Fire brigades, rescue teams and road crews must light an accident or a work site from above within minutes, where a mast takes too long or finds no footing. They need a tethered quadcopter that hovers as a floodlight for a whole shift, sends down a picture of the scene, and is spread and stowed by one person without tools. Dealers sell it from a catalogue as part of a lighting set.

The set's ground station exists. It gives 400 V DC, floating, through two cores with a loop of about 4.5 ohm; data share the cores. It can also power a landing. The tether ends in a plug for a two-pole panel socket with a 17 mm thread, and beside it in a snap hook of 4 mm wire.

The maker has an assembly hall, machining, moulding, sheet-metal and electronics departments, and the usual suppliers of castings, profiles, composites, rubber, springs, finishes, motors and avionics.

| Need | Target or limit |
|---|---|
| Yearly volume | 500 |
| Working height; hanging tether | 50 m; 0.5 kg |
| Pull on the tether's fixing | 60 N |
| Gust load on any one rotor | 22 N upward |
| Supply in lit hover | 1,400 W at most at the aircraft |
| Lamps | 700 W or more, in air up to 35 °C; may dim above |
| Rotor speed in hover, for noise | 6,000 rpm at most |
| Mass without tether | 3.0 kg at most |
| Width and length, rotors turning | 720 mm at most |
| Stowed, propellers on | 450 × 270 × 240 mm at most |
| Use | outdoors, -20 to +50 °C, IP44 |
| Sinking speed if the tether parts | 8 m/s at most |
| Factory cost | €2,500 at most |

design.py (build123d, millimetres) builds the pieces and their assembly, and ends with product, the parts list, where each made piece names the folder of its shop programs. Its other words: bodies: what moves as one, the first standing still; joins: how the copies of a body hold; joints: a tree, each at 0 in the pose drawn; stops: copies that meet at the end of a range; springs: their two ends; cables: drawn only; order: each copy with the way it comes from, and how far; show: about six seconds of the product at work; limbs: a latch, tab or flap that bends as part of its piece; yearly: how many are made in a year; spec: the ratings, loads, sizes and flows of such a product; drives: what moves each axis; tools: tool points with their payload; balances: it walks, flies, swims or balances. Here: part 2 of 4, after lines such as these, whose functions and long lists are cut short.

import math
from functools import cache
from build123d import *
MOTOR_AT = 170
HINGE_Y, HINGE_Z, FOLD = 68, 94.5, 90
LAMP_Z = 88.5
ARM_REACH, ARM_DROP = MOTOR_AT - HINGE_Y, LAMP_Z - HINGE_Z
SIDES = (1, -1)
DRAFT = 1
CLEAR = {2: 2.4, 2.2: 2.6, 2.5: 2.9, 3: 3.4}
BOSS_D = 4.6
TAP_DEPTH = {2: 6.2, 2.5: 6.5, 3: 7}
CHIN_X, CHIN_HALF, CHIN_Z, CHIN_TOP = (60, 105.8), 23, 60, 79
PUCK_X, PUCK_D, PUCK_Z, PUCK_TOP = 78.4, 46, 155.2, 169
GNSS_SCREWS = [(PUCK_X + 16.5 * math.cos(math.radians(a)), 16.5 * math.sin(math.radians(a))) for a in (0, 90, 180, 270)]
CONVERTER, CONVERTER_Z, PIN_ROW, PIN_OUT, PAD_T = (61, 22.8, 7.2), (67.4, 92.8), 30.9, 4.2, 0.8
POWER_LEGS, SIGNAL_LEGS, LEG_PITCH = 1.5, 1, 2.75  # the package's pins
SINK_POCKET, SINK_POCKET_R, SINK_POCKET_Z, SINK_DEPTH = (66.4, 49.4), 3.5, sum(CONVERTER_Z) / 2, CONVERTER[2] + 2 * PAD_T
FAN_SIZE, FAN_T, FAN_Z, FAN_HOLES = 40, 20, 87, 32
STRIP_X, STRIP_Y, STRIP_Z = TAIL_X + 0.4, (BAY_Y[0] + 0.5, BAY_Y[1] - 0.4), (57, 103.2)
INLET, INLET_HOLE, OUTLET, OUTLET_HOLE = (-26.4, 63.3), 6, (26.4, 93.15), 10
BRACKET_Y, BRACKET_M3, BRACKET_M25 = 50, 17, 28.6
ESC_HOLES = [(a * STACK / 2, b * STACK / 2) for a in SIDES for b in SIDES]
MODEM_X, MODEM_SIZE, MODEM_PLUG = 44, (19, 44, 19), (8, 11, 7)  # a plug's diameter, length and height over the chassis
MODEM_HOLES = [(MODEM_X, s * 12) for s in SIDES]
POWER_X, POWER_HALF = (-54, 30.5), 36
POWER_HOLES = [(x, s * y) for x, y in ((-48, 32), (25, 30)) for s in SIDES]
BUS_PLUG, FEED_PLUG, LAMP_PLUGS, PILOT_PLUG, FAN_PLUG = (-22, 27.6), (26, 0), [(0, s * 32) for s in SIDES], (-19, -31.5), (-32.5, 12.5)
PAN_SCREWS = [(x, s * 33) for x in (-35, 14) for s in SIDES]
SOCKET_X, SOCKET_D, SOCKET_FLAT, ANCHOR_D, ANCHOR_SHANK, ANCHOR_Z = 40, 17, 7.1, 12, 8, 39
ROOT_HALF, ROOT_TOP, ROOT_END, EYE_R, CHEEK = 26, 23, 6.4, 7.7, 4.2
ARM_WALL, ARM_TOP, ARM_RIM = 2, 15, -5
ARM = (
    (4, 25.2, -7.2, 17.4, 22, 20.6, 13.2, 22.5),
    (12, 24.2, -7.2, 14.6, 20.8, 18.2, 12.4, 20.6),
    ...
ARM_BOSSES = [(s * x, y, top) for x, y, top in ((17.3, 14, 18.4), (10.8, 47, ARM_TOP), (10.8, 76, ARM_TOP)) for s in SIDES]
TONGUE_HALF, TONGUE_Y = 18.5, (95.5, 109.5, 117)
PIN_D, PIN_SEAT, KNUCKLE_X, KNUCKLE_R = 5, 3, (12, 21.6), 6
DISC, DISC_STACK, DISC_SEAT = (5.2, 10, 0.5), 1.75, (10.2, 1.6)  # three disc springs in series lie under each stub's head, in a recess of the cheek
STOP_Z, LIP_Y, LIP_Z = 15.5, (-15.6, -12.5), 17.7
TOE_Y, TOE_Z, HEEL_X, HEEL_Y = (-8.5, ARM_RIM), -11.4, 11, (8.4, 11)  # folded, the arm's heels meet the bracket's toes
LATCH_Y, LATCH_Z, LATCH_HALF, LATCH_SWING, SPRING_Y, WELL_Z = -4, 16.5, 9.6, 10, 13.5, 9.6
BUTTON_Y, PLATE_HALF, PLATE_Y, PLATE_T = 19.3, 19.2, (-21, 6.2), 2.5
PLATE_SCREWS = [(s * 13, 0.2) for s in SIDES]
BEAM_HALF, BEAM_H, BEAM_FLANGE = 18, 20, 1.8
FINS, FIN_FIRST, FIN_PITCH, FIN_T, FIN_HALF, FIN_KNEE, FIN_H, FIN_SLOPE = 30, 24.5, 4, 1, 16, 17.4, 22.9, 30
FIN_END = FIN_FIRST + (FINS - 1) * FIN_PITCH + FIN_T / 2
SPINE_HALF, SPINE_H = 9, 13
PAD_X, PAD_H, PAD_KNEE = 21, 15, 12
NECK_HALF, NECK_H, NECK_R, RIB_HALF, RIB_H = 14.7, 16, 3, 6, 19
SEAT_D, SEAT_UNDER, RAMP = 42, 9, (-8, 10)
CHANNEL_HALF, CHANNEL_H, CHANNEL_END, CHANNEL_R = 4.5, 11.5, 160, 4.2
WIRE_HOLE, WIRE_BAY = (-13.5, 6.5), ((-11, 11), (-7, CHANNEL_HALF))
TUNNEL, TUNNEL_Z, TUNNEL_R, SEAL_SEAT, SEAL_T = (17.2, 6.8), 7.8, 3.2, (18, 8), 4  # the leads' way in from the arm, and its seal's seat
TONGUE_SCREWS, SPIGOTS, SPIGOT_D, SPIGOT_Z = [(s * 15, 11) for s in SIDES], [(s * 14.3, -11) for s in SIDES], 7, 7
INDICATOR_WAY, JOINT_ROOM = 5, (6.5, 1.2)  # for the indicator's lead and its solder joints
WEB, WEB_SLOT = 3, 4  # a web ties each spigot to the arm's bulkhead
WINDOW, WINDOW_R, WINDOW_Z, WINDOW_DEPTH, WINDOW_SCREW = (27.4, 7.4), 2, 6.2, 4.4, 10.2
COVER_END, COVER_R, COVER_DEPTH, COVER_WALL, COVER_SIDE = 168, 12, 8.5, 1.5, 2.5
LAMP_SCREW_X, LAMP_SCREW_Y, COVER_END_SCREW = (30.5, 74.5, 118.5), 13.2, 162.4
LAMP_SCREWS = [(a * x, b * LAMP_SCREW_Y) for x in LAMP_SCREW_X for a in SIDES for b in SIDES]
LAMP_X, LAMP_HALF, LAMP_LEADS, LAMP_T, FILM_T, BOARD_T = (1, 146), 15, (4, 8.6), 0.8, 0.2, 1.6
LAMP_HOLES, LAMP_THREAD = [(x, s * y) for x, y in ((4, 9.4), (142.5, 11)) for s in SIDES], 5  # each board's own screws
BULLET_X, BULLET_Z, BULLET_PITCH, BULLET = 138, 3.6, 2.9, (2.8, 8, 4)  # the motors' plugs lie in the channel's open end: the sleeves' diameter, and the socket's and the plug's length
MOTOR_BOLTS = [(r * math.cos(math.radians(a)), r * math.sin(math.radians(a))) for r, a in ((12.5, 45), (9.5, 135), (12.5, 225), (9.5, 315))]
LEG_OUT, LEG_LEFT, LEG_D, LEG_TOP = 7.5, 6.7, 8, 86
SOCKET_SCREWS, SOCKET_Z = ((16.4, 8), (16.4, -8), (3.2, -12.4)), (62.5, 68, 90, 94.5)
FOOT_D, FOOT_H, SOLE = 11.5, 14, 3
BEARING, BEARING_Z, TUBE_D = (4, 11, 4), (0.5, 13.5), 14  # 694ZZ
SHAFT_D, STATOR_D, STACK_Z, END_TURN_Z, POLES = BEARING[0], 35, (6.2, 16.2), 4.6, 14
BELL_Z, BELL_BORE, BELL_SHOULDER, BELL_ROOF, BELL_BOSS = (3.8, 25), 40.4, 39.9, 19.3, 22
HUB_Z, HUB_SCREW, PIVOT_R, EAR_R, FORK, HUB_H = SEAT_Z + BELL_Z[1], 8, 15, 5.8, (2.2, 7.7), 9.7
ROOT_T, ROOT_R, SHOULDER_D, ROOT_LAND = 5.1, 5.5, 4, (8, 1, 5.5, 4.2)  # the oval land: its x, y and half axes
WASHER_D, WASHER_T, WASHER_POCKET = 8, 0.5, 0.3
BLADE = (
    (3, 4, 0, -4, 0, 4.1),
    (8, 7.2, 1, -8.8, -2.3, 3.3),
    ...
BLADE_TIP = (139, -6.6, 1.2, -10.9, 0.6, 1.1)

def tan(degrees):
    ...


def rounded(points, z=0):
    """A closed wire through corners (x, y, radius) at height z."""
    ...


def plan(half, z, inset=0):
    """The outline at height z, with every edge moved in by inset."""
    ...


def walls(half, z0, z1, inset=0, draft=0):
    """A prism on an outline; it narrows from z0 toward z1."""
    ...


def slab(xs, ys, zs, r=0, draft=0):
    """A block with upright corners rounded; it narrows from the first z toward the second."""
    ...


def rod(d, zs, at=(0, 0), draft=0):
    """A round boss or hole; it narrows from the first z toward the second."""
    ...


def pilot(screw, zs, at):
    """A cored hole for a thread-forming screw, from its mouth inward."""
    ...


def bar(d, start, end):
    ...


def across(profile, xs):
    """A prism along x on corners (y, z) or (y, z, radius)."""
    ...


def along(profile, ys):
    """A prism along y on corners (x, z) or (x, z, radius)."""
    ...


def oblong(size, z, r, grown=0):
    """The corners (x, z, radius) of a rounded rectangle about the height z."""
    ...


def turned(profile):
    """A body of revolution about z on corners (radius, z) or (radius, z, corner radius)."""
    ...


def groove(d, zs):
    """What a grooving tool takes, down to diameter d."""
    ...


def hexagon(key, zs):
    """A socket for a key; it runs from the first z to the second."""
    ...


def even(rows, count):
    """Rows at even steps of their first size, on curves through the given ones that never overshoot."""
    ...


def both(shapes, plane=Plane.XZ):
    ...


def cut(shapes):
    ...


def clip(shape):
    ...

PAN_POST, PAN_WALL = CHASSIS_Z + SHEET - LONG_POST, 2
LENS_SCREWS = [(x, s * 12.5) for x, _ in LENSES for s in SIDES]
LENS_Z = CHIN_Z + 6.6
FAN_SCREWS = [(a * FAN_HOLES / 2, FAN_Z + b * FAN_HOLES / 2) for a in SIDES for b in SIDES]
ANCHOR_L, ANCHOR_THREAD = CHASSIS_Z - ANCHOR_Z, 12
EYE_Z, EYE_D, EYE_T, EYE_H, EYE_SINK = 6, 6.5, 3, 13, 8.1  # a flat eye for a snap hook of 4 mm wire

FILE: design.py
ANCHOR_END = ((ANCHOR_D / 2 - 2.5, 0), (ANCHOR_D / 2, 2.5))
ANCHOR_NECK = ((ANCHOR_SHANK / 2 - 0.3, ANCHOR_L), (ANCHOR_SHANK / 2, ANCHOR_L - 0.3), (ANCHOR_SHANK / 2, 20), (ANCHOR_D / 2, 18))


def make_tether_anchor():
    with BuildPart() as anchor:
        add(turned(((0, 0), *ANCHOR_END, *ANCHOR_NECK[::-1], (0, ANCHOR_L))))
        cut(rod(4, (ANCHOR_L, ANCHOR_L - ANCHOR_THREAD)))
        cut([slab((s * EYE_T / 2, s * ANCHOR_D), (-ANCHOR_D, ANCHOR_D), (0, EYE_H)) for s in SIDES])
        with Locations([Plane((s * EYE_T / 2, 0, EYE_Z), z_dir=(s, 0, 0)) for s in SIDES]):
            CounterSinkHole(EYE_D / 2, EYE_SINK / 2, EYE_T, 90)
    return anchor.part


# ---- Hinge, latch and arm, about the hinge axis

LEAN = tan(DRAFT)
BRACKET_BACK, EAR_HALF, EAR_Y = -23, 31.8, -15
BRACKET = ((BRACKET_BACK, -KNUCKLE_R), (TOE_Y[0], -KNUCKLE_R), (TOE_Y[0], TOE_Z, 0.5), (TOE_Y[1], TOE_Z, 0.3), (TOE_Y[1], -KNUCKLE_R, 0.5),
           (KNUCKLE_R, -KNUCKLE_R, KNUCKLE_R - 0.01), (KNUCKLE_R, KNUCKLE_R, KNUCKLE_R - 0.01), (-EYE_R + KNUCKLE_R * LEAN, KNUCKLE_R, 0.8),
           (-EYE_R + STOP_Z * LEAN, STOP_Z, 0.5), (LIP_Y[1], STOP_Z), (LIP_Y[1] - 1.8, LIP_Z, 0.5), (LIP_Y[0], LIP_Z), (LIP_Y[0] - 0.1, STOP_Z), (BRACKET_BACK, STOP_Z))
BRACKET_WINDOW, HARNESS_Z, BRACKET_WINDOW_R, BRACKET_THREAD = (20, 10), 1.5, 3.5, 8.2  # the leads' plugs pass this window
BRACKET_HOLES = [((s * x, BRACKET_Y - HINGE_Y), d) for x, d in ((BRACKET_M3, 3), (BRACKET_M25, 2.5)) for s in SIDES]
BRACKET_FACE = -8.6


def make_hinge_bracket():
    inner, outer = KNUCKLE_X
    with BuildPart() as bracket:
        add(across(BRACKET, (-EAR_HALF, EAR_HALF)))
        cut(both([slab((outer, 40), (EAR_Y, 10), (-15, 25)), slab((LATCH_HALF, 40), (LIP_Y[0] - 1, 10), (STOP_Z, 25))], Plane.YZ))
        cut(slab((-inner, inner), (BRACKET_FACE, 10), (-15, 25)))
        cut(along(oblong(BRACKET_WINDOW, HARNESS_Z, BRACKET_WINDOW_R), (BRACKET_BACK, 0)))
        cut([bar(d, (s * outer, 0, 0), (s * x, 0, 0)) for s in SIDES for d, x in ((PIN_D, outer - PIN_SEAT), (3, inner))])
        cut([rod(d, zs, at) for at, d in BRACKET_HOLES for zs in ((-KNUCKLE_R, BRACKET_THREAD - KNUCKLE_R), (STOP_Z, STOP_Z - BRACKET_THREAD))])
    return bracket.part


# Two stubs leave the hinge's axis free for the leads. Each bottoms in its knuckle, and its disc springs press the arm's cheek on it once the cheek has bent through its play:
# about 1.1 N m of friction in all, against 0.7 N m of the arm's weight
PIN_X = KNUCKLE_X[1] + CHEEK - DISC_SEAT[1] + DISC_STACK
PIN_L, PIN_R, PIN_HEAD, PIN_KEY, PIN_THREAD, SLEEVE_FLANGE = PIN_X - KNUCKLE_X[1] + PIN_SEAT, PIN_D / 2 - 0.02, (9.5, 1.4), (2.5, 1.6), 6, 0.8
THREAD_RELIEF = (2.3, 1)
PIN_SHANK = ((PIN_R - 0.3, -PIN_L), (PIN_R, 0.3 - PIN_L), (PIN_R, 0), (PIN_HEAD[0] / 2, 0))
PIN_TIP = ((1.15, -PIN_L - PIN_THREAD), (1.5, 0.35 - PIN_L - PIN_THREAD), (1.5, -PIN_L))


def make_hinge_pin():
    (d, h), (key, depth), (root, relief) = PIN_HEAD, PIN_KEY, THREAD_RELIEF
    with BuildPart() as pin:
        add(turned(((0, -PIN_L - PIN_THREAD), *PIN_TIP, *PIN_SHANK, (d / 2, h - 0.4), (d / 2 - 0.4, h), (0, h))))
        cut([groove(root, (-PIN_L - relief, -PIN_L)), hexagon(key, (h, h - depth))])
    return pin.part


SLEEVE_BORE = 3.2


def make_hinge_sleeve():
    with BuildPart() as sleeve:
        add(turned(((SLEEVE_BORE / 2, -PIN_L), *PIN_SHANK, (PIN_HEAD[0] / 2, SLEEVE_FLANGE), (SLEEVE_BORE / 2, SLEEVE_FLANGE))))
    return sleeve.part


def arm_section(row, wall):
    y, half, rim, knee, ledge_half, ledge, crown_half, crown = row
    foot = half + (knee - rim) * LEAN
    if wall:
        side = [(foot - wall, rim - 1), (half - wall, knee - 0.4 * wall), (ledge_half - 0.7 * wall, ledge - wall), (crown_half + 1 - wall, ledge + 0.3 - wall), (crown_half - wall, crown - wall)]
    else:
        side = [(foot, rim), (half, knee), (ledge_half, ledge), (crown_half + 1, ledge + 0.3), (crown_half, crown)]
    return Wire.make_polygon([(x, y, z) for x, z in side] + [(-x, y, z) for x, z in side[::-1]])


@cache
def arm_body(wall=0):
    return Solid.make_loft([arm_section(row, wall) for row in ARM])


ARM_END, TONGUE_Z = ARM_REACH - BEAM_HALF - 0.1, ARM_DROP + PAD_H
COVER_T, COVER_LIP, TAB_HALF, TONGUE_SEAT = 1.6, (1.2, 4), 3.2, 11.6
SEAT_OPEN = 2.2  # from so far before its screw, a seat is open to the tongue's side, where its rim would be too thin to fill
LIMITER, SPIGOT_INSERT = (4.6, 6.2, 0.4), 6  # metal takes the load of all four screws into the warm beam: a limiter's body, flange and its thickness
WELL = ((-LATCH_HALF - 0.3, LATCH_HALF + 0.3), (-12, BUTTON_Y + 0.5))
WELL_FLOOR, WELL_DRAIN = 1.6, ((5.5, 9.5), (-4.5, 3.5))  # rain leaves the latch's well by a slot on each side, and falls out between the knuckles
DOWEL_D, DOWEL_L, LEVER_BORE = 2, 24, 2.1


def root_room(wall=0):
    inner = ROOT_HALF - CHEEK + wall
    return [slab((-inner, inner), (-12, 14), (-EYE_R - 1, KNUCKLE_R + 1.5), draft=0.6), slab((-inner + 0.2, inner - 0.2), (-5.2 - wall, 5), (0, ROOT_TOP - 2.6 + wall), draft=0.6)]


def arm_recesses():
    """What is open to the top: the latch's well with its drains, the dowel's slots and the screws' seats."""
    with BuildPart() as well:
        add(slab(WELL[0], (-5.4, WELL[1][1]), (WELL_Z, ROOT_TOP + 1), 1, -0.6))
        add(slab(WELL[0], (WELL[1][0], 0), (LATCH_Z - 2.5, ROOT_TOP + 1), 0, -0.6))
        add(across(((LATCH_Y - 1.05, LATCH_Z - 1.05, 1), (LATCH_Y + 1.05, LATCH_Z - 1.05, 1), (LATCH_Y + 1.15, ROOT_TOP + 1), (LATCH_Y - 1.15, ROOT_TOP + 1)), (-DOWEL_L / 2 - 0.3, DOWEL_L / 2 + 0.3)))
        add(both([slab(*WELL_DRAIN, (WELL_Z + 0.1, WELL_Z - WELL_FLOOR), 1.5, 3)], Plane.YZ))
        cut(rod(3.4, (WELL_Z - 1, WELL_Z + 2.5), (0, SPRING_Y), 3))
    seats = [rod(6.5, (TONGUE_SEAT, ARM_TOP + 1), (x, y + ARM_REACH), -2) + slab((x, 2 * x), (y + ARM_REACH - SEAT_OPEN, TONGUE_Y[2]), (TONGUE_SEAT, ARM_TOP + 1), draft=-2) for x, y in TONGUE_SCREWS]
    return [well.part] + [rod(3, (ROOT_TOP - 5, ROOT_TOP + 1), at) for at in PLATE_SCREWS] + seats


def eye_pockets():
    with BuildPart() as pockets:
        with BuildSketch(Plane.YZ.offset(ROOT_HALF - 2.2)):
            Circle(6.8)
            Polygon((-6.7, 0), (0, 0), (-1.5, 6.5), (-6.6, 7.6), align=None)
            Circle(DISC_SEAT[0] / 2 + 0.85, mode=Mode.SUBTRACT)
            with PolarLocations(6.5, 5, start_angle=20):
                Rectangle(3, 1, mode=Mode.SUBTRACT)
        extrude(amount=3)
    return both(pockets.solids(), Plane.YZ)


def cheek_lead_ins():
    inner = ROOT_HALF - CHEEK
    return [walls(((-EYE_R - 0.5, inner + 0.6, 0), (-EYE_R + 1.8, inner - 0.3, 0)), -EYE_R - 1, KNUCKLE_R + 1, draft=0.6).rotate(Axis.Z, 90)]


def cover_tabs(half):
    """Where the cover reaches through the arm's walls, round the screws of the waist."""
    return [slab((x / 2, 2 * x), (y - half, y + half), (ARM_RIM - 1, ARM_RIM + COVER_T), draft=3) for x, y, _ in ARM_BOSSES[2:]]


def make_arm():
    y0, y1, y2 = TONGUE_Y
    with BuildPart() as room:
        add(arm_body(ARM_WALL))
        clip(slab((CHEEK - ROOT_HALF, ROOT_HALF - CHEEK), (-12, 120), (-EYE_R - 1, 30), draft=0.6))
        cut(slab((-30, 30), (ARM_REACH - BEAM_HALF + 7, 100), (20, -10), draft=DRAFT))
        cut(both([slab((SEAL_SEAT[0] / 2 - 0.8, 30), (ARM_END - ARM_WALL - 0.3, 100), (20, ARM_RIM + COVER_T + 0.1), draft=DRAFT)], Plane.YZ))  # bulkhead, which keeps the harness seal in
        add(root_room())
        x, y, _ = ARM_BOSSES[0]
        cut(both([slab((HEEL_X, 30), HEEL_Y, (ARM_RIM, 25), draft=-0.6), slab((x - 0.8, x + 0.8), (HEEL_Y[0] + 1, y - 1.5), (ARM_RIM + COVER_T + 0.2, 25), draft=-0.6)], Plane.YZ))
        pockets = [((-7, 7), (y0 - 2.6, y1))] + [((s * 8.8, s * 16.6), (y0 + 2, y1 - 1.4)) for s in SIDES]
        add([slab(xs, ys, (TONGUE_Z - 1, ARM_TOP - ARM_WALL), 1.5, 2) for xs, ys in pockets])
        cut([rod(BOSS_D, (ARM_RIM + COVER_T, 25), (x, y), -0.6) for x, y, _ in ARM_BOSSES])
        cut(slab((WELL[0][0] - 1.8, WELL[0][1] + 1.8), (-9, WELL[1][1] + 1.8), (WELL_Z - WELL_FLOOR, 25), 2, -0.6))
        cut(both([slab((10, 16), (-9, 3.2), (LATCH_Z - 3, 25), 1.5, -0.6)], Plane.YZ))
    with BuildPart() as arm:
        add(across(((-EYE_R, -EYE_R, EYE_R - 0.01), (ROOT_END + 7, -EYE_R, 3), (ROOT_END + 6.6, 13), (ROOT_END + 0.3, 19.6), (ROOT_END, ROOT_TOP), (-EYE_R + ROOT_TOP * LEAN, ROOT_TOP), (-EYE_R, 0.1)), (-ROOT_HALF, ROOT_HALF)))
        clip(walls(((-20, ROOT_HALF + 0.1, 0), (ROOT_END - 1, ROOT_HALF + 0.1, 20), (ROOT_END + 8, ROOT_HALF - 3.6, 0)), -10, 30).rotate(Axis.Z, 90))
        cut(both([along(((ROOT_HALF + 1, 17.4), (ROOT_HALF + 1, 25), (20.2, 25)), (-10, 10))], Plane.YZ))
        add(arm_body())
        add([rod(6.4, (top, top - 5.5), (x, y), -DRAFT) for x, y, top in ARM_BOSSES])
        cut(slab((-30, 30), (ARM_END, 130), (TONGUE_Z, -12), draft=-0.6))
        with BuildPart() as tongue:
            add(across(((y0, TONGUE_Z), (y2, TONGUE_Z), (y2 - 0.1, TONGUE_Z + 1.7), (y1, ARM_TOP), (y0 + 1.5, ARM_TOP), (y0, ARM_TOP - 2)), (-30, 30)))
            clip(slab((-TONGUE_HALF - 0.2, TONGUE_HALF + 0.2), (y0 - 5, y2 + 5), (TONGUE_Z, ARM_TOP), draft=4))
        cut(room.part)
        add([rod(SPIGOT_D - 0.15, (TONGUE_Z + 1, ARM_DROP + SPIGOT_Z), (x, y + ARM_REACH), 0.6) for x, y in SPIGOTS])
        add([slab((x - WEB / 2, x + WEB / 2), (ARM_END - 1, y + ARM_REACH - 1.5), (TONGUE_Z + 1, ARM_DROP + SPIGOT_Z + 0.3), draft=0.6) for x, y in SPIGOTS])
        cut(arm_recesses() + cover_tabs(TAB_HALF + 0.2))
        cut(eye_pockets())
        cut([bar(PIN_D + 0.1, (-30, 0, 0), (30, 0, 0)), *both([bar(DISC_SEAT[0], (ROOT_HALF - DISC_SEAT[1], 0, 0), (30, 0, 0))], Plane.YZ)])
        cut(cheek_lead_ins())
        cut([pilot(2.2, (ARM_RIM + COVER_T, min(top - 3, 13.5)), (x, y)) for x, y, top in ARM_BOSSES])
        cut([rod(3.5, (ARM_DROP + SPIGOT_Z, ARM_DROP + SPIGOT_Z + SPIGOT_INSERT + 1), (x, y + ARM_REACH)) for x, y in SPIGOTS])
        cut([rod(LIMITER[0], (TONGUE_Z - 1, ARM_TOP), (x, y + ARM_REACH)) for x, y in TONGUE_SCREWS])
    return arm.part


def make_arm_cover():  # its lip is bonded to the arm's walls all along, which closes the section against twist
    (t, h), gap, half = COVER_LIP, 0.15, ROOT_HALF - CHEEK - 0.4
    with BuildPart() as lip:
        add(arm_body(ARM_WALL + gap))
        clip(slab((-half, half), (ARM_BOSSES[0][1] + 3, ARM_END - ARM_WALL - 1), (ARM_RIM + 1, ARM_RIM + h), draft=DRAFT))
        widths = [(y, side + (knee - ARM_RIM) * LEAN - ARM_WALL - gap - t) for y, side, _, knee, *_ in ARM]
        cut(Solid.make_loft([Wire.make_polygon([(w - 0.2, y, ARM_RIM), (w, y, 0), (-w, y, 0), (0.2 - w, y, ARM_RIM)]) for y, w in widths]))
        cut([rod(BOSS_D + 1.6, (ARM_RIM, 0), (x, y), -DRAFT) for x, y, _ in ARM_BOSSES])
    with BuildPart() as cover:
        add([arm_body(ARM_WALL + gap), *(tab & arm_body() for tab in cover_tabs(TAB_HALF))])
        clip(slab((-half, half), (ARM[0][0] + 0.5, ARM_END - 0.4), (ARM_RIM, ARM_RIM + COVER_T)))
        add(lip.part)
        cut(both([slab((HEEL_X - 0.7, 30), (0, HEEL_Y[1] + 0.2), (-10, 0), 0.8)], Plane.YZ))
        cut([rod(CLEAR[2.2], (-10, 0), (x, y)) for x, y, _ in ARM_BOSSES])
    return cover.part


HOOK_Y = LIP_Y[0] - 0.4
LEVER = ((-20.4, 18.6), (-17, LATCH_Z - 0.2), (HOOK_Y - 0.1, LATCH_Z - 0.2), (HOOK_Y + 0.1, LIP_Z + 0.3), (-12, LIP_Z + 0.3), (-7.4, LATCH_Z - 0.2), (-5.6, LATCH_Z - 2.1),
         (BUTTON_Y - 0.15, LATCH_Z - 2.85), (BUTTON_Y, LATCH_Z), (BUTTON_Y - 0.3, 25.5, 0.6), (12.5, 25.5, 2), (PLATE_Y[1] + 0.4, ROOT_TOP), (3, ROOT_TOP), (LATCH_Y, 21), (-20.3, 20.8))
SPRING_TOP = 22.4


def latch_pocket(wall):  # cored from below
    with BuildPart() as pocket:
        add(across(((-9.7, 10), (BUTTON_Y - wall, 10), (BUTTON_Y - wall - 0.3, SPRING_TOP), (10, SPRING_TOP), (6, 21), (-4, 18.8), (-9.5, 18.8)), (-12, 12)))
        clip(slab((wall - LATCH_HALF, LATCH_HALF - wall), (-30, 30), (12, 27), draft=0.6))
    return pocket.part


def latch_moulding():
    with BuildPart() as lever:
        add(across(LEVER, (-12, 12)))
        clip(slab((-LATCH_HALF, LATCH_HALF), (-30, 30), (12, 27), draft=0.6))
        cut(latch_pocket(2.2))
        add(rod(3.4, (SPRING_TOP + 0.5, SPRING_TOP - 2.5), (0, SPRING_Y), 3))
        with Locations((0, 16, 25.5)), GridLocations(2, 0, 5, 1):
            Cone(0.5, 0.25, 0.5)
    return lever.part


def make_latch_lever():
    with BuildPart() as lever:
        add(latch_moulding())
        cut(bar(LEVER_BORE, (-12, LATCH_Y, LATCH_Z), (12, LATCH_Y, LATCH_Z)))
    return lever.part


def make_latch_plate():
    with BuildPart() as plate:
        add(slab((-PLATE_HALF, PLATE_HALF), PLATE_Y, (0, PLATE_T), 1, DRAFT))
        chamfer(plate.edges().group_by(Axis.Z)[-1], 0.7)
        cut(slab((-10, 10), (PLATE_Y[0] - 1, PLATE_Y[0] + 3), (-1, 4)))
        cut(slab((-10, 10), (PLATE_Y[0], LATCH_Y - 3), (-1, 1.1)))  # the hook rises into it
        add(both([slab((10.4, 12), (LATCH_Y - 0.95, LATCH_Y + 0.95), (0.5, LATCH_Z + 1.1 - ROOT_TOP), draft=0.6)], Plane.YZ))  # keep the dowel down
        with Locations([(x, y, PLATE_T) for x, y in PLATE_SCREWS]):
            CounterSinkHole(CLEAR[2] / 2, 2.25, PLATE_T, 90)
    return plate.part


SPRING_D, SPRING_WIRE = 5, 0.6


def make_latch_spring():
    with BuildPart() as spring:
        add(rod(SPRING_D, (0, SPRING_TOP - WELL_Z)))
        cut(rod(SPRING_D - 2 * SPRING_WIRE, (0, SPRING_TOP - WELL_Z)))
    return spring.part


# ---- Lamp beam

FIN_GAPS = [FIN_FIRST + (k - 0.5) * FIN_PITCH for k in range(FINS)]
GAP_W, BOSS_H = FIN_PITCH - FIN_T, 7.5
FIN_TOP = FIN_HALF - (FIN_H - FIN_KNEE) / tan(FIN_SLOPE)
FLANGE_BLEND, NECK_BLEND, POCKET_R, SOCKET_BAY = 6.5, 3.2, 3.2, (-1.8, 16)
SOCKET_TAPS = sorted({(a * (MOTOR_AT + x), b * y) for x, y in SOCKET_SCREWS for a in SIDES for b in SIDES})
SEAT_BOLTS = [(s * MOTOR_AT + x, y) for s in SIDES for x, y in MOTOR_BOLTS]
BOLT_SEAT, SPIGOT_SEAT, SPIGOT_BORE = BEAM_H - 4, SPIGOT_Z - 2.5, 5
LAMP_TAPS = [(s * x, y) for s in SIDES for x, y in LAMP_HOLES]
CLIP_ROOM = (10, 3)  # under the motor's shaft


def seat_plan(half, blend):
    """A motor seat with a strip of that half width running in to the fins."""
    r = SEAT_D / 2
    with BuildSketch() as outline:
        with Locations((MOTOR_AT, 0)):
            Circle(r)
        with Locations((FIN_END, 0)):
            Rectangle(MOTOR_AT - FIN_END, 2 * half, align=(Align.MIN, Align.CENTER))
        fillet(outline.vertices().filter_by(lambda v: FIN_END + 1 < v.X < MOTOR_AT), blend)
    return outline.sketch


def ramp():
    x0, x1 = (MOTOR_AT + x for x in RAMP)
    return ((x0 - 3, -1), (x0 - 3, 0), (x0, 0, 10), (x1, SEAT_UNDER, 10), (200, SEAT_UNDER), (200, -1))

def make_beam():
    with BuildPart() as end:
        add(rod(SEAT_D, (0, BEAM_H), (MOTOR_AT, 0)))
        extrude(seat_plan(BEAM_HALF, FLANGE_BLEND), amount=BEAM_FLANGE)
        extrude(seat_plan(NECK_HALF, NECK_BLEND), amount=NECK_H - NECK_R)
        neck = [(NECK_HALF, 0), (NECK_HALF, NECK_H, NECK_R), (RIB_HALF, NECK_H), (RIB_HALF, RIB_H)]
        add(across(neck + [(-y, *rest) for y, *rest in neck[::-1]], (FIN_END, MOTOR_AT)))
        cut(both([along(ramp(), (SOCKET_BAY[1] - 1, 25))]))
        cut(slab((MOTOR_AT + SOCKET_BAY[0], 200), (-SOCKET_BAY[1], SOCKET_BAY[1]), (-1, SEAT_UNDER), POCKET_R))
        cut([rod(CLIP_ROOM[0], (BEAM_H - CLIP_ROOM[1], BEAM_H), (MOTOR_AT, 0)), rod(WIRE_HOLE[1], (0, BEAM_H), (MOTOR_AT + WIRE_HOLE[0], 0))])
    with BuildPart() as bank:
        add(across(((-FIN_HALF, 0), (FIN_HALF, 0), (FIN_HALF, FIN_KNEE), (FIN_TOP, FIN_H), (-FIN_TOP, FIN_H), (-FIN_HALF, FIN_KNEE)), (PAD_X, FIN_END)))
        with Locations([(x, 0, SPINE_H) for x in FIN_GAPS]):
            Box(GAP_W, 40, 20, align=(Align.CENTER, Align.CENTER, Align.MIN), mode=Mode.SUBTRACT)
        with BuildSketch(Plane.XZ.offset(-SPINE_HALF)):
            with Locations([(x, (BOSS_H if x in LAMP_SCREW_X else BEAM_FLANGE) + 10) for x in FIN_GAPS]):
                SlotOverall(20, GAP_W, rotation=90)
        gaps = extrude(amount=-10, mode=Mode.PRIVATE)
        cut(both(gaps.solids()))
    with BuildPart() as beam:
        add(slab((-FIN_END, FIN_END), (-BEAM_HALF, BEAM_HALF), (0, BEAM_FLANGE)))
        pad = BEAM_HALF - (PAD_H - PAD_KNEE)
        add(across(((-BEAM_HALF, 0), (BEAM_HALF, 0), (BEAM_HALF, PAD_KNEE), (pad, PAD_H), (-pad, PAD_H), (-BEAM_HALF, PAD_KNEE)), (-PAD_X, PAD_X)))
        add(both([bank.part, end.part], Plane.YZ))
        cut(slab((-CHANNEL_END, CHANNEL_END), (-CHANNEL_HALF, CHANNEL_HALF), (0, CHANNEL_H), CHANNEL_R))
        cut(slab(*WIRE_BAY, (0, CHANNEL_H), CHANNEL_R))
        cut([along(oblong(size, TUNNEL_Z, TUNNEL_R), (-BEAM_HALF, y)) for size, y in ((SEAL_SEAT, SEAL_T - BEAM_HALF), (TUNNEL, -CHANNEL_HALF))])
        cut([slab((x - WEB_SLOT / 2, x + WEB_SLOT / 2), (-BEAM_HALF - 1, y), (SPIGOT_Z, PAD_H)) for x, y in SPIGOTS])
        with BuildSketch(Plane.XZ.offset(-BEAM_HALF)), Locations((0, WINDOW_Z)):
            RectangleRounded(*WINDOW, WINDOW_R)
        extrude(amount=WINDOW_DEPTH, mode=Mode.SUBTRACT)
        floor = BEAM_HALF - WINDOW_DEPTH
        holes = [bar(2, (s * WINDOW_SCREW, floor, WINDOW_Z), (s * WINDOW_SCREW, floor - TAP_DEPTH[2], WINDOW_Z)) for s in SIDES]
        holes += [bar(d, (0, floor, WINDOW_Z), (0, y, WINDOW_Z)) for d, y in ((INDICATOR_WAY, CHANNEL_HALF - 1), (JOINT_ROOM[0], floor - JOINT_ROOM[1]))]
        holes += [rod(3, (PAD_H, PAD_H - TAP_DEPTH[3]), at) for at in TONGUE_SCREWS]
        holes += [rod(d, zs, at) for at in SPIGOTS for d, zs in ((SPIGOT_D, (SPIGOT_Z, PAD_H)), (CLEAR[2.5], (0, PAD_H)), (SPIGOT_BORE, (0, SPIGOT_SEAT)))]
        holes += [rod(2, (0, TAP_DEPTH[2]), at) for at in cover_screws()] + [rod(2, (0, LAMP_THREAD), at) for at in LAMP_TAPS]
        holes += [rod(d, zs, at) for at in SEAT_BOLTS for d, zs in ((CLEAR[3], (0, BEAM_H)), (6, (0, BOLT_SEAT)))]
        holes += [rod(2, (0, SEAT_UNDER + TAP_DEPTH[2]), at) for at in SOCKET_TAPS]
        cut(holes)
    return beam.part


COVER = ((-COVER_END, BEAM_HALF - 0.2, COVER_R), (COVER_END, BEAM_HALF - 0.2, COVER_R))
GASKET_T, GASKET_SHEET, GASKET_W, COVER_LIP_Z = 1.2, 1.5, 1.6, -0.25
# Each cover screw clamps a flanged limiter, whose length sets the gasket's squeeze; the flange bears only the gasket's 33 N, 4 MPa. The cover slides under it in a slot,
# for at 85 C it outgrows the beam by 0.3 %. The bosses end 1 clear of the LEDs' domes
COVER_LIMITER, COVER_PLAY, COVER_TRAVEL, COVER_BOSS, COVER_BOSS_T = (3.5, 4.6, 5.6, 0.5), 0.2, 0.004, 8.6, 1.6  # a limiter's body and flange: diameter and length of each
BREATHER = (2.5, 7)  # a hole in the cover and the membrane over it


def lamp_cover_body(wall=0):
    rows = ((-GASKET_T + bool(wall), 0), (-6 + 0.3 * wall, 0.15), (-7.7 + 0.7 * wall, 0.9), (-COVER_DEPTH + wall, 2.7))
    return Solid.make_loft([plan(COVER, z, k + wall * (1 - 0.25 * k)) for z, k in rows], True)


def cover_screws():
    return LAMP_SCREWS + [(s * COVER_END_SCREW, 0) for s in SIDES]


def cover_seats():
    """Each screw's x and y, and the z of its limiter's flange. Those at the sides stand on the lamp boards and press them to the beam; those at the ends stand on the beam."""
    return [(x, y, -COVER_LIMITER[1] - (FILM_T + LAMP_T) * bool(y)) for x, y in cover_screws()]


def cover_slot(x, y, width, zs, draft):
    """It lies along the beam, and is the longer the further out it stands; the innermost are round, and locate the cover."""
    half = width / 2 + round(COVER_TRAVEL * abs(x), 1)
    return rod(width, zs, (x, y), draft) if abs(x) == LAMP_SCREW_X[0] else slab((x - half, x + half), (y - width / 2, y + width / 2), zs, width / 2 - 0.05, draft)


def lamp_cover_recesses():
    return [cover_slot(x, y, COVER_LIMITER[2] + 2 * COVER_PLAY, (z, -COVER_DEPTH - 1), -DRAFT) for x, y, z in cover_seats()]


def make_lamp_cover():
    with BuildPart() as room:
        add(lamp_cover_body(COVER_WALL))
        clip(walls(COVER, 0, -COVER_DEPTH, COVER_SIDE, DRAFT))
        cut([cover_slot(x, y, COVER_BOSS, (z + COVER_BOSS_T, -COVER_DEPTH), -DRAFT) for x, y, z in cover_seats()])
        cut(both([slab((s * x - 0.5, s * x + 0.5), (14.5, 20), (-GASKET_T - 0.1, -COVER_DEPTH), draft=-DRAFT) for x in (8.5, 52.5, 96.5, 140.5) for s in SIDES]))
    with BuildPart() as cover:
        add([lamp_cover_body(), walls(COVER, -GASKET_T, COVER_LIP_Z, GASKET_W)])  # the gasket is stretched round this lip
        cut(room.part)
        cut(lamp_cover_recesses())
        cut([cover_slot(x, y, COVER_LIMITER[0] + 2 * COVER_PLAY, (z - 1, 1), -0.6) for x, y, z in cover_seats()] + [rod(BREATHER[0], (0, -COVER_DEPTH))])
    return cover.part


def make_cover_limiter():
    body, length, flange, t = COVER_LIMITER
    with BuildPart() as limiter:
        add(turned(((1.1, -length), (body / 2 - 0.15, -length), (body / 2, 0.15 - length), (body / 2, 0), (flange / 2, 0), (flange / 2, t), (1.1, t))))
    return limiter.part


def make_breather():
    with BuildPart() as membrane:
        Cylinder(BREATHER[1] / 2, 0.3, align=(Align.CENTER, Align.CENTER, Align.MIN))
    return membrane.part


def make_lamp_gasket():  # the cover squeezes it to GASKET_T
    with BuildPart() as gasket:
        add(walls(COVER, -GASKET_SHEET, 0))
        cut(walls(COVER, -GASKET_SHEET, 0, GASKET_W))
    return gasket.part


def lamp_plate(thickness, lead_hole):
    """Notches pass the cover's screws and a key for the spigots' screws; the forked end leaves the motor's plugs open."""
    with BuildPart() as plate:
        with BuildSketch():
            with Locations((sum(LAMP_X) / 2, 0)):
                RectangleRounded(LAMP_X[1] - LAMP_X[0], 2 * LAMP_HALF, 2)
            for xs, y, width in ((LAMP_SCREW_X, LAMP_SCREW_Y, CLEAR[2]), (SPIGOTS[0][:1], -SPIGOTS[0][1], SPIGOT_BORE + 0.4)):
                with Locations([(x, s * (y + width)) for x in xs for s in SIDES]):
                    SlotCenterToCenter(2 * width, width, 90, mode=Mode.SUBTRACT)
            with Locations((BULLET_X, 0)):
                RectangleRounded(20, 2 * CHANNEL_HALF + 0.6, 1, align=(Align.MIN, Align.CENTER), mode=Mode.SUBTRACT)
            for places, d in ((LAMP_HOLES, CLEAR[2]), ([(x, 0) for x in LAMP_LEADS], lead_hole)):
                with Locations(places):
                    Circle(d / 2, mode=Mode.SUBTRACT)
        extrude(amount=thickness)
    return plate.part


def make_lamp_board():
    return lamp_plate(LAMP_T, 1.15)


def make_lamp_film():  # it insulates the board from the beam and sticks to neither; ten screws press it
    return lamp_plate(FILM_T, LAMP_LEAD_D + 0.3)


# Seals that keep the rain out of the channel and the lamps; every wire has a hole of its own
PHASE_D, LAMP_LEAD_D, SIGNAL_D, SEAL_OVER = 1.7, 2.1, 2.6, 0.25
PHASE_WAYS, PHASE_Z, LAMP_WAYS, LAMP_WAY_Z = (2.7, 4.9, 7.1), TUNNEL_Z + 1.4, (1.6, 4.6), TUNNEL_Z - 1.7
PHASE_RISERS = [(1.3 * math.cos(math.radians(a)), 1.3 * math.sin(math.radians(a))) for a in (120, 0, 240)]


def make_harness_seal():
    with BuildPart() as seal:
        with BuildSketch():
            add(Face(rounded(oblong(SEAL_SEAT, TUNNEL_Z, TUNNEL_R, SEAL_OVER))))
            for d, xs, z in ((PHASE_D, PHASE_WAYS, PHASE_Z), (LAMP_LEAD_D, LAMP_WAYS, LAMP_WAY_Z), (SIGNAL_D, [0], PHASE_Z)):
                with Locations(*sorted({(s * x, z) for x in xs for s in SIDES})):
                    Circle(d / 2, mode=Mode.SUBTRACT)
        extrude(amount=SEAL_T)
        chamfer(seal.faces().sort_by(Axis.Z)[0].outer_wire().edges(), 0.4)
    return seal.part


def make_motor_lead_seal():
    r, h = WIRE_HOLE[1] / 2 + SEAL_OVER, BEAM_H - PHASE_Z
    top = h + LEAD_CHANNEL_Z  # its neck grips in the motor's base, so that it comes out with the motor; the three plugs follow it through the beam's hole
    with BuildPart() as seal:
        add(turned(((0, 0), (r - 0.5, 0), (r, 1), (r, h - 0.5), (r - 0.1, h), (r - 0.15, top - 0.4), (r - 0.5, top), (0, top))))
        cut([rod(PHASE_D, (0, top), at) for at in PHASE_RISERS])
    return seal.part


def make_bullet_socket():
    d, length, _ = BULLET
    with BuildPart() as socket:
        add(rod(d, (0, length)))
        cut(rod(2, (length - 5.5, length)))
    return socket.part


def make_bullet_plug():
    d, start, length = BULLET
    with BuildPart() as plug:
        add([rod(2.03, (start - 5, start)), rod(d, (start, start + length))])
    return plug.part


def make_bullet_pad():  # it holds the three sockets in the channel
    with BuildPart() as pad:
        add(slab((BULLET_X, BULLET_X + BULLET[1]), (-4, 4), (BULLET_Z + BULLET[0] / 2, CHANNEL_H)))
    return pad.part


INDICATOR, INDICATOR_T = (WINDOW[0] - 0.6, WINDOW[1] - 0.6), 1


def make_indicator_board():
    with BuildPart() as board:
        with BuildSketch():
            RectangleRounded(*INDICATOR, 2)
            with GridLocations(2 * WINDOW_SCREW, 0, 2, 1):
                Circle(1.1, mode=Mode.SUBTRACT)
        extrude(amount=INDICATOR_T)
    return board.part


WINDOW_H = WINDOW_DEPTH - INDICATOR_T + 0.4


def make_indicator_window():
    x, y = WINDOW[0] / 2 - 0.15, WINDOW[1] / 2 - 0.15
    with BuildPart() as window:
        add(slab((-x, x), (-y, y), (0, WINDOW_H), 1.9, DRAFT))
        cut(slab((-7.2, 7.2), (-y + 1.05, y - 1.05), (-1, WINDOW_H - 1.3), 1, DRAFT))
        with Locations([(s * WINDOW_SCREW, 0, WINDOW_H) for s in SIDES]):
            CounterBoreHole(CLEAR[2] / 2, 2.15, 1.6)
    return window.part


# ---- Legs

def make_nose_socket():
    top, (neck, shoulder, boss, under) = LAMP_Z + SEAT_UNDER, SOCKET_Z
    leg = (LEG_OUT, LEG_LEFT)
    with BuildPart() as socket:
        add(rod(38, (top, under), draft=2))
        clip(slab((SOCKET_BAY[0] + 0.6, 30), (-SOCKET_BAY[1] + 0.3, SOCKET_BAY[1] - 0.3), (top, under), 3.2, 2))
        add(slab((LEG_OUT - 8.2, LEG_OUT + 7.1), (LEG_LEFT - 7.6, LEG_LEFT + 7.6), (under + 0.5, shoulder), 5.6, 2.7))
        add(rod(11, (shoulder + 0.5, neck), leg, DRAFT))
        add([rod(5.6, (top, boss), at, 0.6) for at in SOCKET_SCREWS])
        cut(rod(LEG_D + 0.2, (LEG_TOP, neck - 1), leg, -0.55))
        cut(rod(9, (top + 1, LEG_TOP + 2), leg, DRAFT))
        with Locations([Pos(*at, boss) * Rot(180, 0, 0) for at in SOCKET_SCREWS]):
            CounterSinkHole(CLEAR[2] / 2, 2.25, top - boss, 90)
    return socket.part


def make_tail_socket():
    with BuildPart() as socket:
        add(mirror(make_nose_socket(), Plane.YZ, mode=Mode.PRIVATE))
    return socket.part


def make_leg():
    with BuildPart() as leg:
        add(rod(LEG_D, (SOLE, LEG_TOP)))
        cut(rod(LEG_D - 2, (SOLE, LEG_TOP)))
    return leg.part


def make_foot():
    r, bore = FOOT_D / 2, LEG_D / 2 - 0.25
    with BuildPart() as foot:
        add(turned(((0, 0), (r - 0.1, 0, 0.8), (r, FOOT_H), (bore + 0.4, FOOT_H), (bore, FOOT_H - 0.6), (bore, SOLE), (0, SOLE))))
    return foot.part


# ---- Motor and propeller

BASE_DISC, BASE_TOP = (3.2, 4.2), BEARING_Z[1] + BEARING[2]
BASE_GROOVE = (1.2, 1, 0.4)  # from z, width, depth
BASE_OUTSIDE = ((SEAT_D / 2 - 0.3, 0), (SEAT_D / 2, 0.3), (SEAT_D / 2, BASE_DISC[0] - 0.3), (SEAT_D / 2 - 0.3, BASE_DISC[0]), (17, BASE_DISC[0]), (17, BASE_DISC[1]),
                (8.5, BASE_DISC[1]), (8.5, STACK_Z[0]), (TUBE_D / 2 - 0.02, STACK_Z[0]), (TUBE_D / 2 - 0.02, BASE_TOP - 0.4), (TUBE_D / 2 - 0.42, BASE_TOP))
BASE_BORE, SEAT_BORE = 9, BEARING[1] - 0.01
LEAD_CHANNEL, LEAD_CHANNEL_Z = (13.3, 6, 42), 1.5  # radius, width and angle of the channel in which the tails are joined to the windings, 3.1 clear under them


def lead_channel():
    radius, width, angle = LEAD_CHANNEL
    with BuildSketch(Plane.XY.offset(LEAD_CHANNEL_Z)) as channel:
        with BuildLine(mode=Mode.PRIVATE):
            middle = CenterArc((0, 0), radius, 180 - angle / 2, angle)
        SlotArc(middle, width)
    return channel.sketch


def make_motor_base():
    r, low, (z, width, depth) = SEAT_BORE / 2, BEARING_Z[0] + BEARING[2], BASE_GROOVE
    with BuildPart() as base:
        add(turned((*BASE_OUTSIDE, (r + 0.3, BASE_TOP), (r, BASE_TOP - 0.3), (r, BEARING_Z[1]), (BASE_BORE / 2, BEARING_Z[1]), (BASE_BORE / 2, low), (r, low), (r, 0.3), (r + 0.3, 0))))
        cut(groove(SEAT_D - 2 * depth, (z, z + width)))
        cut([rod(3, (0, BASE_DISC[1]), at) for at in MOTOR_BOLTS])  # 4 x M3 on 19 and 25
        cut([rod(WIRE_HOLE[1], (0, BASE_DISC[1]), (s * WIRE_HOLE[0], 0)) for s in SIDES])  # leads and drain
        extrude(lead_channel(), amount=BASE_DISC[1], dir=(0, 0, 1), mode=Mode.SUBTRACT)
    return base.part


BELL_OUTSIDE = ((SEAT_D / 2 - 0.3, BELL_Z[0]), (SEAT_D / 2, BELL_Z[0] + 0.3), (SEAT_D / 2, 20.4), (SEAT_D / 2 - 0.6, 21), (BELL_BOSS / 2, 22), (BELL_BOSS / 2, BELL_Z[1] - 0.3), (BELL_BOSS / 2 - 0.3, BELL_Z[1]))
BELL_VENT = (6, 22.6, (16.7, 18.5))  # cutter, its distance from the axis, heights
BELL_INSIDE = ((BELL_BORE / 2 + 0.2, BELL_Z[0]), (BELL_BORE / 2, BELL_Z[0] + 0.2), (BELL_BORE / 2, STACK_Z[1]), (BELL_SHOULDER / 2, STACK_Z[1]), (BELL_SHOULDER / 2, BELL_ROOF))


def make_motor_bell():  # the magnet ring stops on a shoulder; with it and the shaft, the bell is balanced to G6.3 by putty under its roof
    d, out, zs = BELL_VENT
    with BuildPart() as bell:
        add(turned((*BELL_OUTSIDE, (SHAFT_D / 2, BELL_Z[1]), (SHAFT_D / 2, BELL_ROOF), *BELL_INSIDE[::-1])))
        with Locations((0, 0, sum(zs) / 2)), PolarLocations(out, POLES):
            Cylinder(d / 2, zs[1] - zs[0], mode=Mode.SUBTRACT)
        cut([rod(2.5, (BELL_ROOF, BELL_Z[1]), (0, s * HUB_SCREW)) for s in SIDES])
    return bell.part


SHIM_T, CLIP_T, COLLAR_Z = 0.3, 0.6, BASE_TOP + 0.4  # a wave washer under the collar preloads the bearings
CLIP_Z = BEARING_Z[0] - SHIM_T - CLIP_T
SHAFT_Z, SHAFT_R, SHAFT_PRESS_R, SHAFT_COLLAR_R, CLIP_GROOVE = (-2, BELL_Z[1] + 3), SHAFT_D / 2 - 0.005, SHAFT_D / 2 + 0.015, 2.8, 3.2
SHAFT_LOWER = ((SHAFT_R - 0.3, SHAFT_Z[0]), (SHAFT_R, SHAFT_Z[0] + 0.3), (SHAFT_R, COLLAR_Z), (SHAFT_COLLAR_R, COLLAR_Z))
SHAFT_UPPER = ((SHAFT_COLLAR_R, BELL_ROOF), (SHAFT_PRESS_R, BELL_ROOF), (SHAFT_PRESS_R, SHAFT_Z[1] - 0.4), (SHAFT_PRESS_R - 0.4, SHAFT_Z[1]))


def make_motor_shaft():
    with BuildPart() as shaft:
        add(turned(((0, SHAFT_Z[0]), *SHAFT_LOWER, *SHAFT_UPPER, (0, SHAFT_Z[1]))))
        cut(groove(CLIP_GROOVE, (CLIP_Z - 0.05, CLIP_Z + CLIP_T)))
    return shaft.part


HUB_FOOT, HUB_SCALLOP, HUB_SINK, HUB_NUT, HUB_PILOT = (HUB_SCREW, 3.6), 3.1, 2.8, (7, 2.2), (4.1, 4)
FORK_X = PIVOT_R - ROOT_R - 0.7


def hub_plate():
    """The diamond under the hub's bar: straight flanks between the round ends and the screws' lobes."""
    (y, r), lean = HUB_FOOT, math.atan2(HUB_FOOT[0], PIVOT_R)
    lean -= math.asin((EAR_R - r) / math.hypot(PIVOT_R, y))
    tip, side = PIVOT_R + EAR_R / math.sin(lean), y + r / math.cos(lean)
    return rounded(((tip, 0, EAR_R), (0, side, r), (-tip, 0, EAR_R), (0, -side, r)))


def make_propeller_hub():
    with BuildPart() as hub:
        extrude(Face(hub_plate()), amount=FORK[0])
        with BuildSketch(Plane.XY.offset(FORK[0])):
            SlotCenterToCenter(2 * PIVOT_R, 2 * EAR_R)
            with GridLocations(0, 2 * HUB_SCREW, 1, 2):
                Circle(HUB_SCALLOP, mode=Mode.SUBTRACT)
        extrude(amount=HUB_H - FORK[0])
        cut([slab((s * FORK_X, s * 30), (-10, 10), FORK) for s in SIDES])
        add([rod(HUB_NUT[0], (0, -HUB_NUT[1]), (s * PIVOT_R, 0)) for s in SIDES])
        cut([rod(d, zs, (s * PIVOT_R, 0)) for s in SIDES for d, zs in ((3, (-HUB_NUT[1], FORK[0])), (SHOULDER_D, (FORK[1], HUB_H)))])
        cut(rod(HUB_PILOT[0], (0, HUB_PILOT[1])))  # pilot on the shaft
        with Locations([(0, s * HUB_SCREW, FORK[0]) for s in SIDES]):
            CounterSinkHole(CLEAR[2.5] / 2, HUB_SINK, FORK[0], 90)
    return hub.part


PIVOT_HEAD, PIVOT_KEY = (10, 2.4), (3, 1.6)
PIVOT_SHANK, PIVOT_THREAD, SHOULDER_R = HUB_H - FORK[0], FORK[0] + HUB_NUT[1], SHOULDER_D / 2 - 0.02
PIVOT_LOWER = ((1.15, -PIVOT_SHANK - PIVOT_THREAD), (1.5, 0.35 - PIVOT_SHANK - PIVOT_THREAD), (1.5, -PIVOT_SHANK), (SHOULDER_R - 0.2, -PIVOT_SHANK), (SHOULDER_R, 0.2 - PIVOT_SHANK), (SHOULDER_R, 0), (PIVOT_HEAD[0] / 2, 0))
PIVOT_CROWN = ((2.5, PIVOT_HEAD[1]), (4, 1.6), (PIVOT_HEAD[0] / 2, 0.6))


def make_pivot_screw():
    h, (key, depth), (root, relief) = PIVOT_HEAD[1], PIVOT_KEY, THREAD_RELIEF
    with BuildPart() as screw:
        add(turned(((0, -PIVOT_SHANK - PIVOT_THREAD), *PIVOT_LOWER, *PIVOT_CROWN[::-1], (0, h))))
        cut([groove(root, (-PIVOT_SHANK - relief, -PIVOT_SHANK)), hexagon(key, (h, h - depth))])
    return screw.part


STATIONS = ((0, 0, 0.5), (0.08, 0.3, 0.78), (0.3, 0.9, 1), (0.6, 0.92, 0.82), (0.85, 0.45, 0.56), (1, 0, 0.4))  # shares of chord, camber and thickness


def camber(row):
    x, y0, _, y1, *_ = row
    return 0.04 * (y0 - y1) * min(1, max(0, x - BLADE[0][0]) / 15)


def aerofoil(row):
    """A cambered section with blunt edges."""
    x, y0, z0, y1, z1, t = row
    side = lambda s: [Vector(x, y0 + (y1 - y0) * u, z0 + (z1 - z0) * u + camber(row) * c + s * max(t * f, 0.85) / 2) for u, c, f in STATIONS]
    top, under, marks = side(1), side(-1), [u for u, _, _ in STATIONS]
    return Wire([Edge.make_spline(top, parameters=marks), Edge.make_line(top[-1], under[-1]), Edge.make_spline(under, parameters=marks), Edge.make_line(under[0], top[0])])


def make_blade_ccw():
    (x, y, a, b), top = ROOT_LAND, ROOT_T / 2
    with BuildPart() as blade:
        add(Solid.make_loft([aerofoil(row) for row in even(BLADE, 21)]))
        add(Solid.make_loft([aerofoil(BLADE[-1]), aerofoil(BLADE_TIP)], True))
        add(Solid.make_loft([Wire.make_ellipse(a + 0.6, b + 0.6, Plane((x, y, -0.3), (1, 0, -0.1), (0.1, -0.22, 1))), Wire.make_ellipse(a, b, Plane((x, y, top - 0.1)))], True))
        half = ((ROOT_R, 0), (ROOT_R - 0.08, top - 0.5), (ROOT_R - 0.7, top), (0, top))  # the chamfers lead it into the fork
        add(turned((*half, *((r, -z) for r, z in half[:0:-1]))))
        cut([rod(WASHER_D, (s * (top - WASHER_POCKET), s * 3)) for s in SIDES])  # the thrust washer is pressed into the lower pocket, and the spring washer lies in the upper
        cut(rod(SHOULDER_D + 0.2, (-3, 3)))
    return blade.part


def make_blade_cw():
    with BuildPart() as blade:
        add(mirror(make_blade_ccw(), Plane.XZ, mode=Mode.PRIVATE))
    return blade.part


# ---- Boards and bought parts

POWER_Z = PAN_POST - BOARD_T
FEED_POLE, LAMP_POLE, BUS_POLE, BUS_PEG = 3.6, 2.5, 2.85, (-5.33, 5.62)  # how far the pins of an XT60, an XT30 and a Mega-Fit header, and its peg, stand from the middle
BUS_POLES = [(a * BUS_POLE, b * BUS_POLE) for a in SIDES for b in SIDES]
POWER_PINS = {4.5: [(FEED_PLUG[0], s * FEED_POLE) for s in SIDES],
              1.8: [(x + s * LAMP_POLE, y) for x, y in LAMP_PLUGS for s in SIDES] + [(BUS_PLUG[0] + x, BUS_PLUG[1] + y) for x, y in (*BUS_POLES, BUS_PEG)]}


def make_power_board():
    with BuildPart() as board:
        add(slab(POWER_X, (-POWER_HALF, POWER_HALF), (0, BOARD_T), 2))
        cut([slab((x - 5.5, x + 5.5), (y - math.copysign(5, y), 2 * y), (0, BOARD_T), 2) for x, y in PAN_SCREWS])
        cut([rod(3.2, (0, BOARD_T), at) for at in POWER_HOLES] + [rod(ANCHOR_SHANK + 2, (0, BOARD_T))])
        cut([rod(d, (0, BOARD_T), at) for d, places in POWER_PINS.items() for at in places])
    return board.part


# Amass XT60 and XT30: length, width, the header's height, the plug's nose, body and solder cups
XT60, XT30 = (15.6, 8.1, 16, 8, 8, 4), (10.2, 5.2, 10.7, 5, 6, 2.3)


def keyed(size, zs, inset=0):
    length, width = size[:2]
    return walls(((-length / 2, width / 2, 1), (length / 2, width / 2, 0.45 * width)), *zs, inset)


def make_header(size):
    height, nose = size[2:4]
    with BuildPart() as header:
        add(keyed(size, (0, height)))
        cut(keyed(size, (height - nose, height), 0.8))
    return header.part


def make_plug(size):
    height, nose, body, cups = size[2:]
    with BuildPart() as plug:
        add([keyed(size, (height - nose, height), 0.78), keyed(size, (height, height + body)), keyed(size, (height + body, height + body + cups), 0.5)])
    return plug.part


# Molex Mega-Fit, 2 x 2 at a pitch of 5.7: keyed and latched, with each contact in a cell of its own. Half its width, the header's height, the plug's top and the catch's height
BUS_HALF, BUS_HEADER_H, BUS_PLUG_H, BUS_CATCH = 6.1, 14.8, 25.6, 10


def make_bus_header():
    with BuildPart() as header:
        add(slab((-BUS_HALF, BUS_HALF), (-BUS_HALF, BUS_HALF), (0, BUS_HEADER_H), 0.5))
        add(across(((BUS_HALF, BUS_CATCH), (BUS_HALF + 1.6, BUS_CATCH), (BUS_HALF, BUS_CATCH + 3.5)), (-1.7, 1.7)))
        with Locations(BUS_POLES):
            cut(slab((-2.4, 2.4), (-2.4, 2.4), (4, BUS_HEADER_H), 0.5))
    return header.part


def make_bus_plug():
    y, hook = BUS_HALF + 1.8, BUS_CATCH - 0.1
    latch = ((BUS_HALF, 18), (y, 18), (y, hook), (y - 1, hook), (y, hook - 2.2), (y + 1.1, hook - 2.2), (y + 1.1, BUS_PLUG_H), (y, BUS_PLUG_H), (y, 19.2), (BUS_HALF, 19.2))
    with BuildPart() as plug:
        add([slab((-BUS_HALF, BUS_HALF), (-BUS_HALF, BUS_HALF), (BUS_HEADER_H, BUS_PLUG_H), 0.5), across(latch, (-2.5, 2.5))])
        with Locations(BUS_POLES):
            add(slab((-2.3, 2.3), (-2.3, 2.3), (4.4, BUS_HEADER_H), 0.5))
    return plug.part


def module(size, holes, d, parts):
    """A bought board with its chips, cans and sockets: (x, y, length, width, height); a negative height hangs below."""
    with BuildPart() as unit:
        add(slab((-size[0] / 2, size[0] / 2), (-size[1] / 2, size[1] / 2), (0, BOARD_T), 2))
        add([slab((x - a / 2, x + a / 2), (y - b / 2, y + b / 2), (0.5, h + BOARD_T * (h > 0))) for x, y, a, b, h in parts])
        cut([rod(d, (0, BOARD_T), at) for at in holes])
    return unit.part


ESC_PLUG_Y, ESC_FEED_X = 29, 6


def make_speed_controller():  # 30.5 stack pattern, with each arm's keyed six-pole plug in its socket
    transistors = [(x, s * y, 3.3, 3.3, 1) for x in (-9.5, -5.7, -1.9, 1.9, 5.7, 9.5) for y in (8.5, 12.5) for s in SIDES]
    return module((42, 42), ESC_HOLES, 3.2, transistors + [(0, s * (ESC_PLUG_Y - 7), 18, 14, 5.5) for s in SIDES] + [(ESC_FEED_X, 0, 6, 12, 2), (-18, 0, 5, 11, 4), (-5, 0, 9, 9, 1), (15, 0, 9, 9, 1)])


def make_flight_controller():  # 30.5 stack pattern
    return module((38, 38), ESC_HOLES, 3.2, [(0, 0, 12, 12, 1.5), (9.5, 0, 3, 4, 1), (-9.5, 3, 3, 3, 1.2), (16.5, 0, 5, 20, 4), (-16.5, 0, 5, 20, 4), (0, 16.5, 20, 5, -4), (0, -16.5, 20, 5, -4)])


def make_carrier_modem():  # with its two keyed 400 V plugs
    (length, width, height), (d, out, z) = MODEM_SIZE, MODEM_PLUG
    with BuildPart() as unit:
        add([slab((-length / 2, length / 2), (-width / 2, width / 2), (0, height), 2), bar(d, (0, -width / 2 - out, z), (0, width / 2 + out, z)), slab((-2.5, 2.5), (-5, 5), (0, height + 3))])
        cut([rod(3, (0, 6), (0, y)) for _, y in MODEM_HOLES])
    return unit.part


def make_satellite_receiver():
    with BuildPart() as unit:
        add([rod(39, (0, BOARD_T)), slab((-12.5, 12.5), (-12.5, 12.5), (1, 6), 3), slab((-9, 9), (-9, 9), (5, 8.5), 2), slab((-4, 4), (-2.5, 2.5), (1, -3))])
        cut([rod(CLEAR[2.2], (0, BOARD_T), (x - PUCK_X, y)) for x, y in GNSS_SCREWS])
    return unit.part


def make_lens_unit(d):
    with BuildPart() as unit:
        add(module((18, 30), [(0, y) for _, y in LENS_SCREWS[:2]], CLEAR[2.2], [(0, 0, 15, 15, -3.5), (-5, 0, 4, 9, 4), (3, 0, 7, 7, 1)]))
        add(rod(d - 0.6, (0, CHIN_Z + 0.3 - LENS_Z)))
    return unit.part


def make_fan():
    r = FAN_SIZE / 2
    with BuildPart() as fan:
        add(slab((-r, r), (-r, r), (0, FAN_T), 3))
        cut([rod(FAN_SIZE - 2, (0, FAN_T))] + [rod(CLEAR[2.5], (0, FAN_T), (z - FAN_Z, y)) for y, z in FAN_SCREWS])
        add([rod(r, (0, FAN_T - 1)), slab((0.5 - r, r - 0.5), (-1, 1), (0, 2)), slab((-1, 1), (0.5 - r, r - 0.5), (0, 2))])
        with Locations((0, 0, 0.6 * FAN_T)), PolarLocations(13, 5):
            Box(8, 12, 0.8, rotation=(45, 0, 0))
    return fan.part


# The converter's pins, from the bottom up: each one's place and diameter. The 400 V side has minus, three signal pins and plus; the 48 V side minus, plus, minus and plus
INPUT_PINS = [(k * LEG_PITCH, POWER_LEGS if abs(k) == 3 else SIGNAL_LEGS) for k in (-3, -1, 0, 1, 3)]
OUTPUT_PINS = [(k * LEG_PITCH, POWER_LEGS) for k in (-3, -1, 1, 3)]
# Where the leads are soldered in: two cores of 0.5 mm2 at 400 V; two wires of 12 AWG a pole at 48 V, plus below; the thermistor's pair
BUS_D, BUS_WIRES = 2.9, [(OUTLET[0] + a * 1.5, OUTLET[1] + b * 2.3) for b in (-1, 1) for a in (-1, 1)]
INLET_CORES, THERMISTOR_LEAD = [(INLET[0], INLET[1] + s * 2.6) for s in SIDES], (18.4, OUTLET[1])
PIN_PLAY, WIRE_BORE, CORE_BORE = 0.3, 2.5, 1.15


def make_converter():
    length, width, t = CONVERTER
    with BuildPart() as unit:
        add(slab((-length / 2, length / 2), (-width / 2, width / 2), (0, -t)))
        add([rod(d, (-t / 2, PIN_OUT), (s * PIN_ROW, at)) for s, pins in zip(SIDES, (OUTPUT_PINS, INPUT_PINS)) for at, d in pins])
    return unit.part


def strip_board(s, pins, leads, lead_hole):
    """A board on one side's pins; its x and y are the aircraft's y and z."""
    with BuildPart() as board:
        add(slab([s * y for y in STRIP_Y], STRIP_Z, (0, BOARD_T), 1))
        cut([rod(d + PIN_PLAY, (0, BOARD_T), (s * PIN_ROW, z + at)) for z in CONVERTER_Z for at, d in pins])
        cut([rod(lead_hole, (0, BOARD_T), at) for at in leads])
    return board.part


def make_input_board():
    return strip_board(-1, INPUT_PINS, INLET_CORES, CORE_BORE)


def make_output_board():
    return strip_board(1, OUTPUT_PINS, BUS_WIRES, WIRE_BORE)


def make_thermal_pad(x, width):  # 1 thick, drawn as squeezed
    with BuildPart() as pad:
        add(across(oblong((width, CONVERTER_Z[1] - CONVERTER_Z[0] + CONVERTER[1]), SINK_POCKET_Z, 1), (x, x + PAD_T)))
    return pad.part
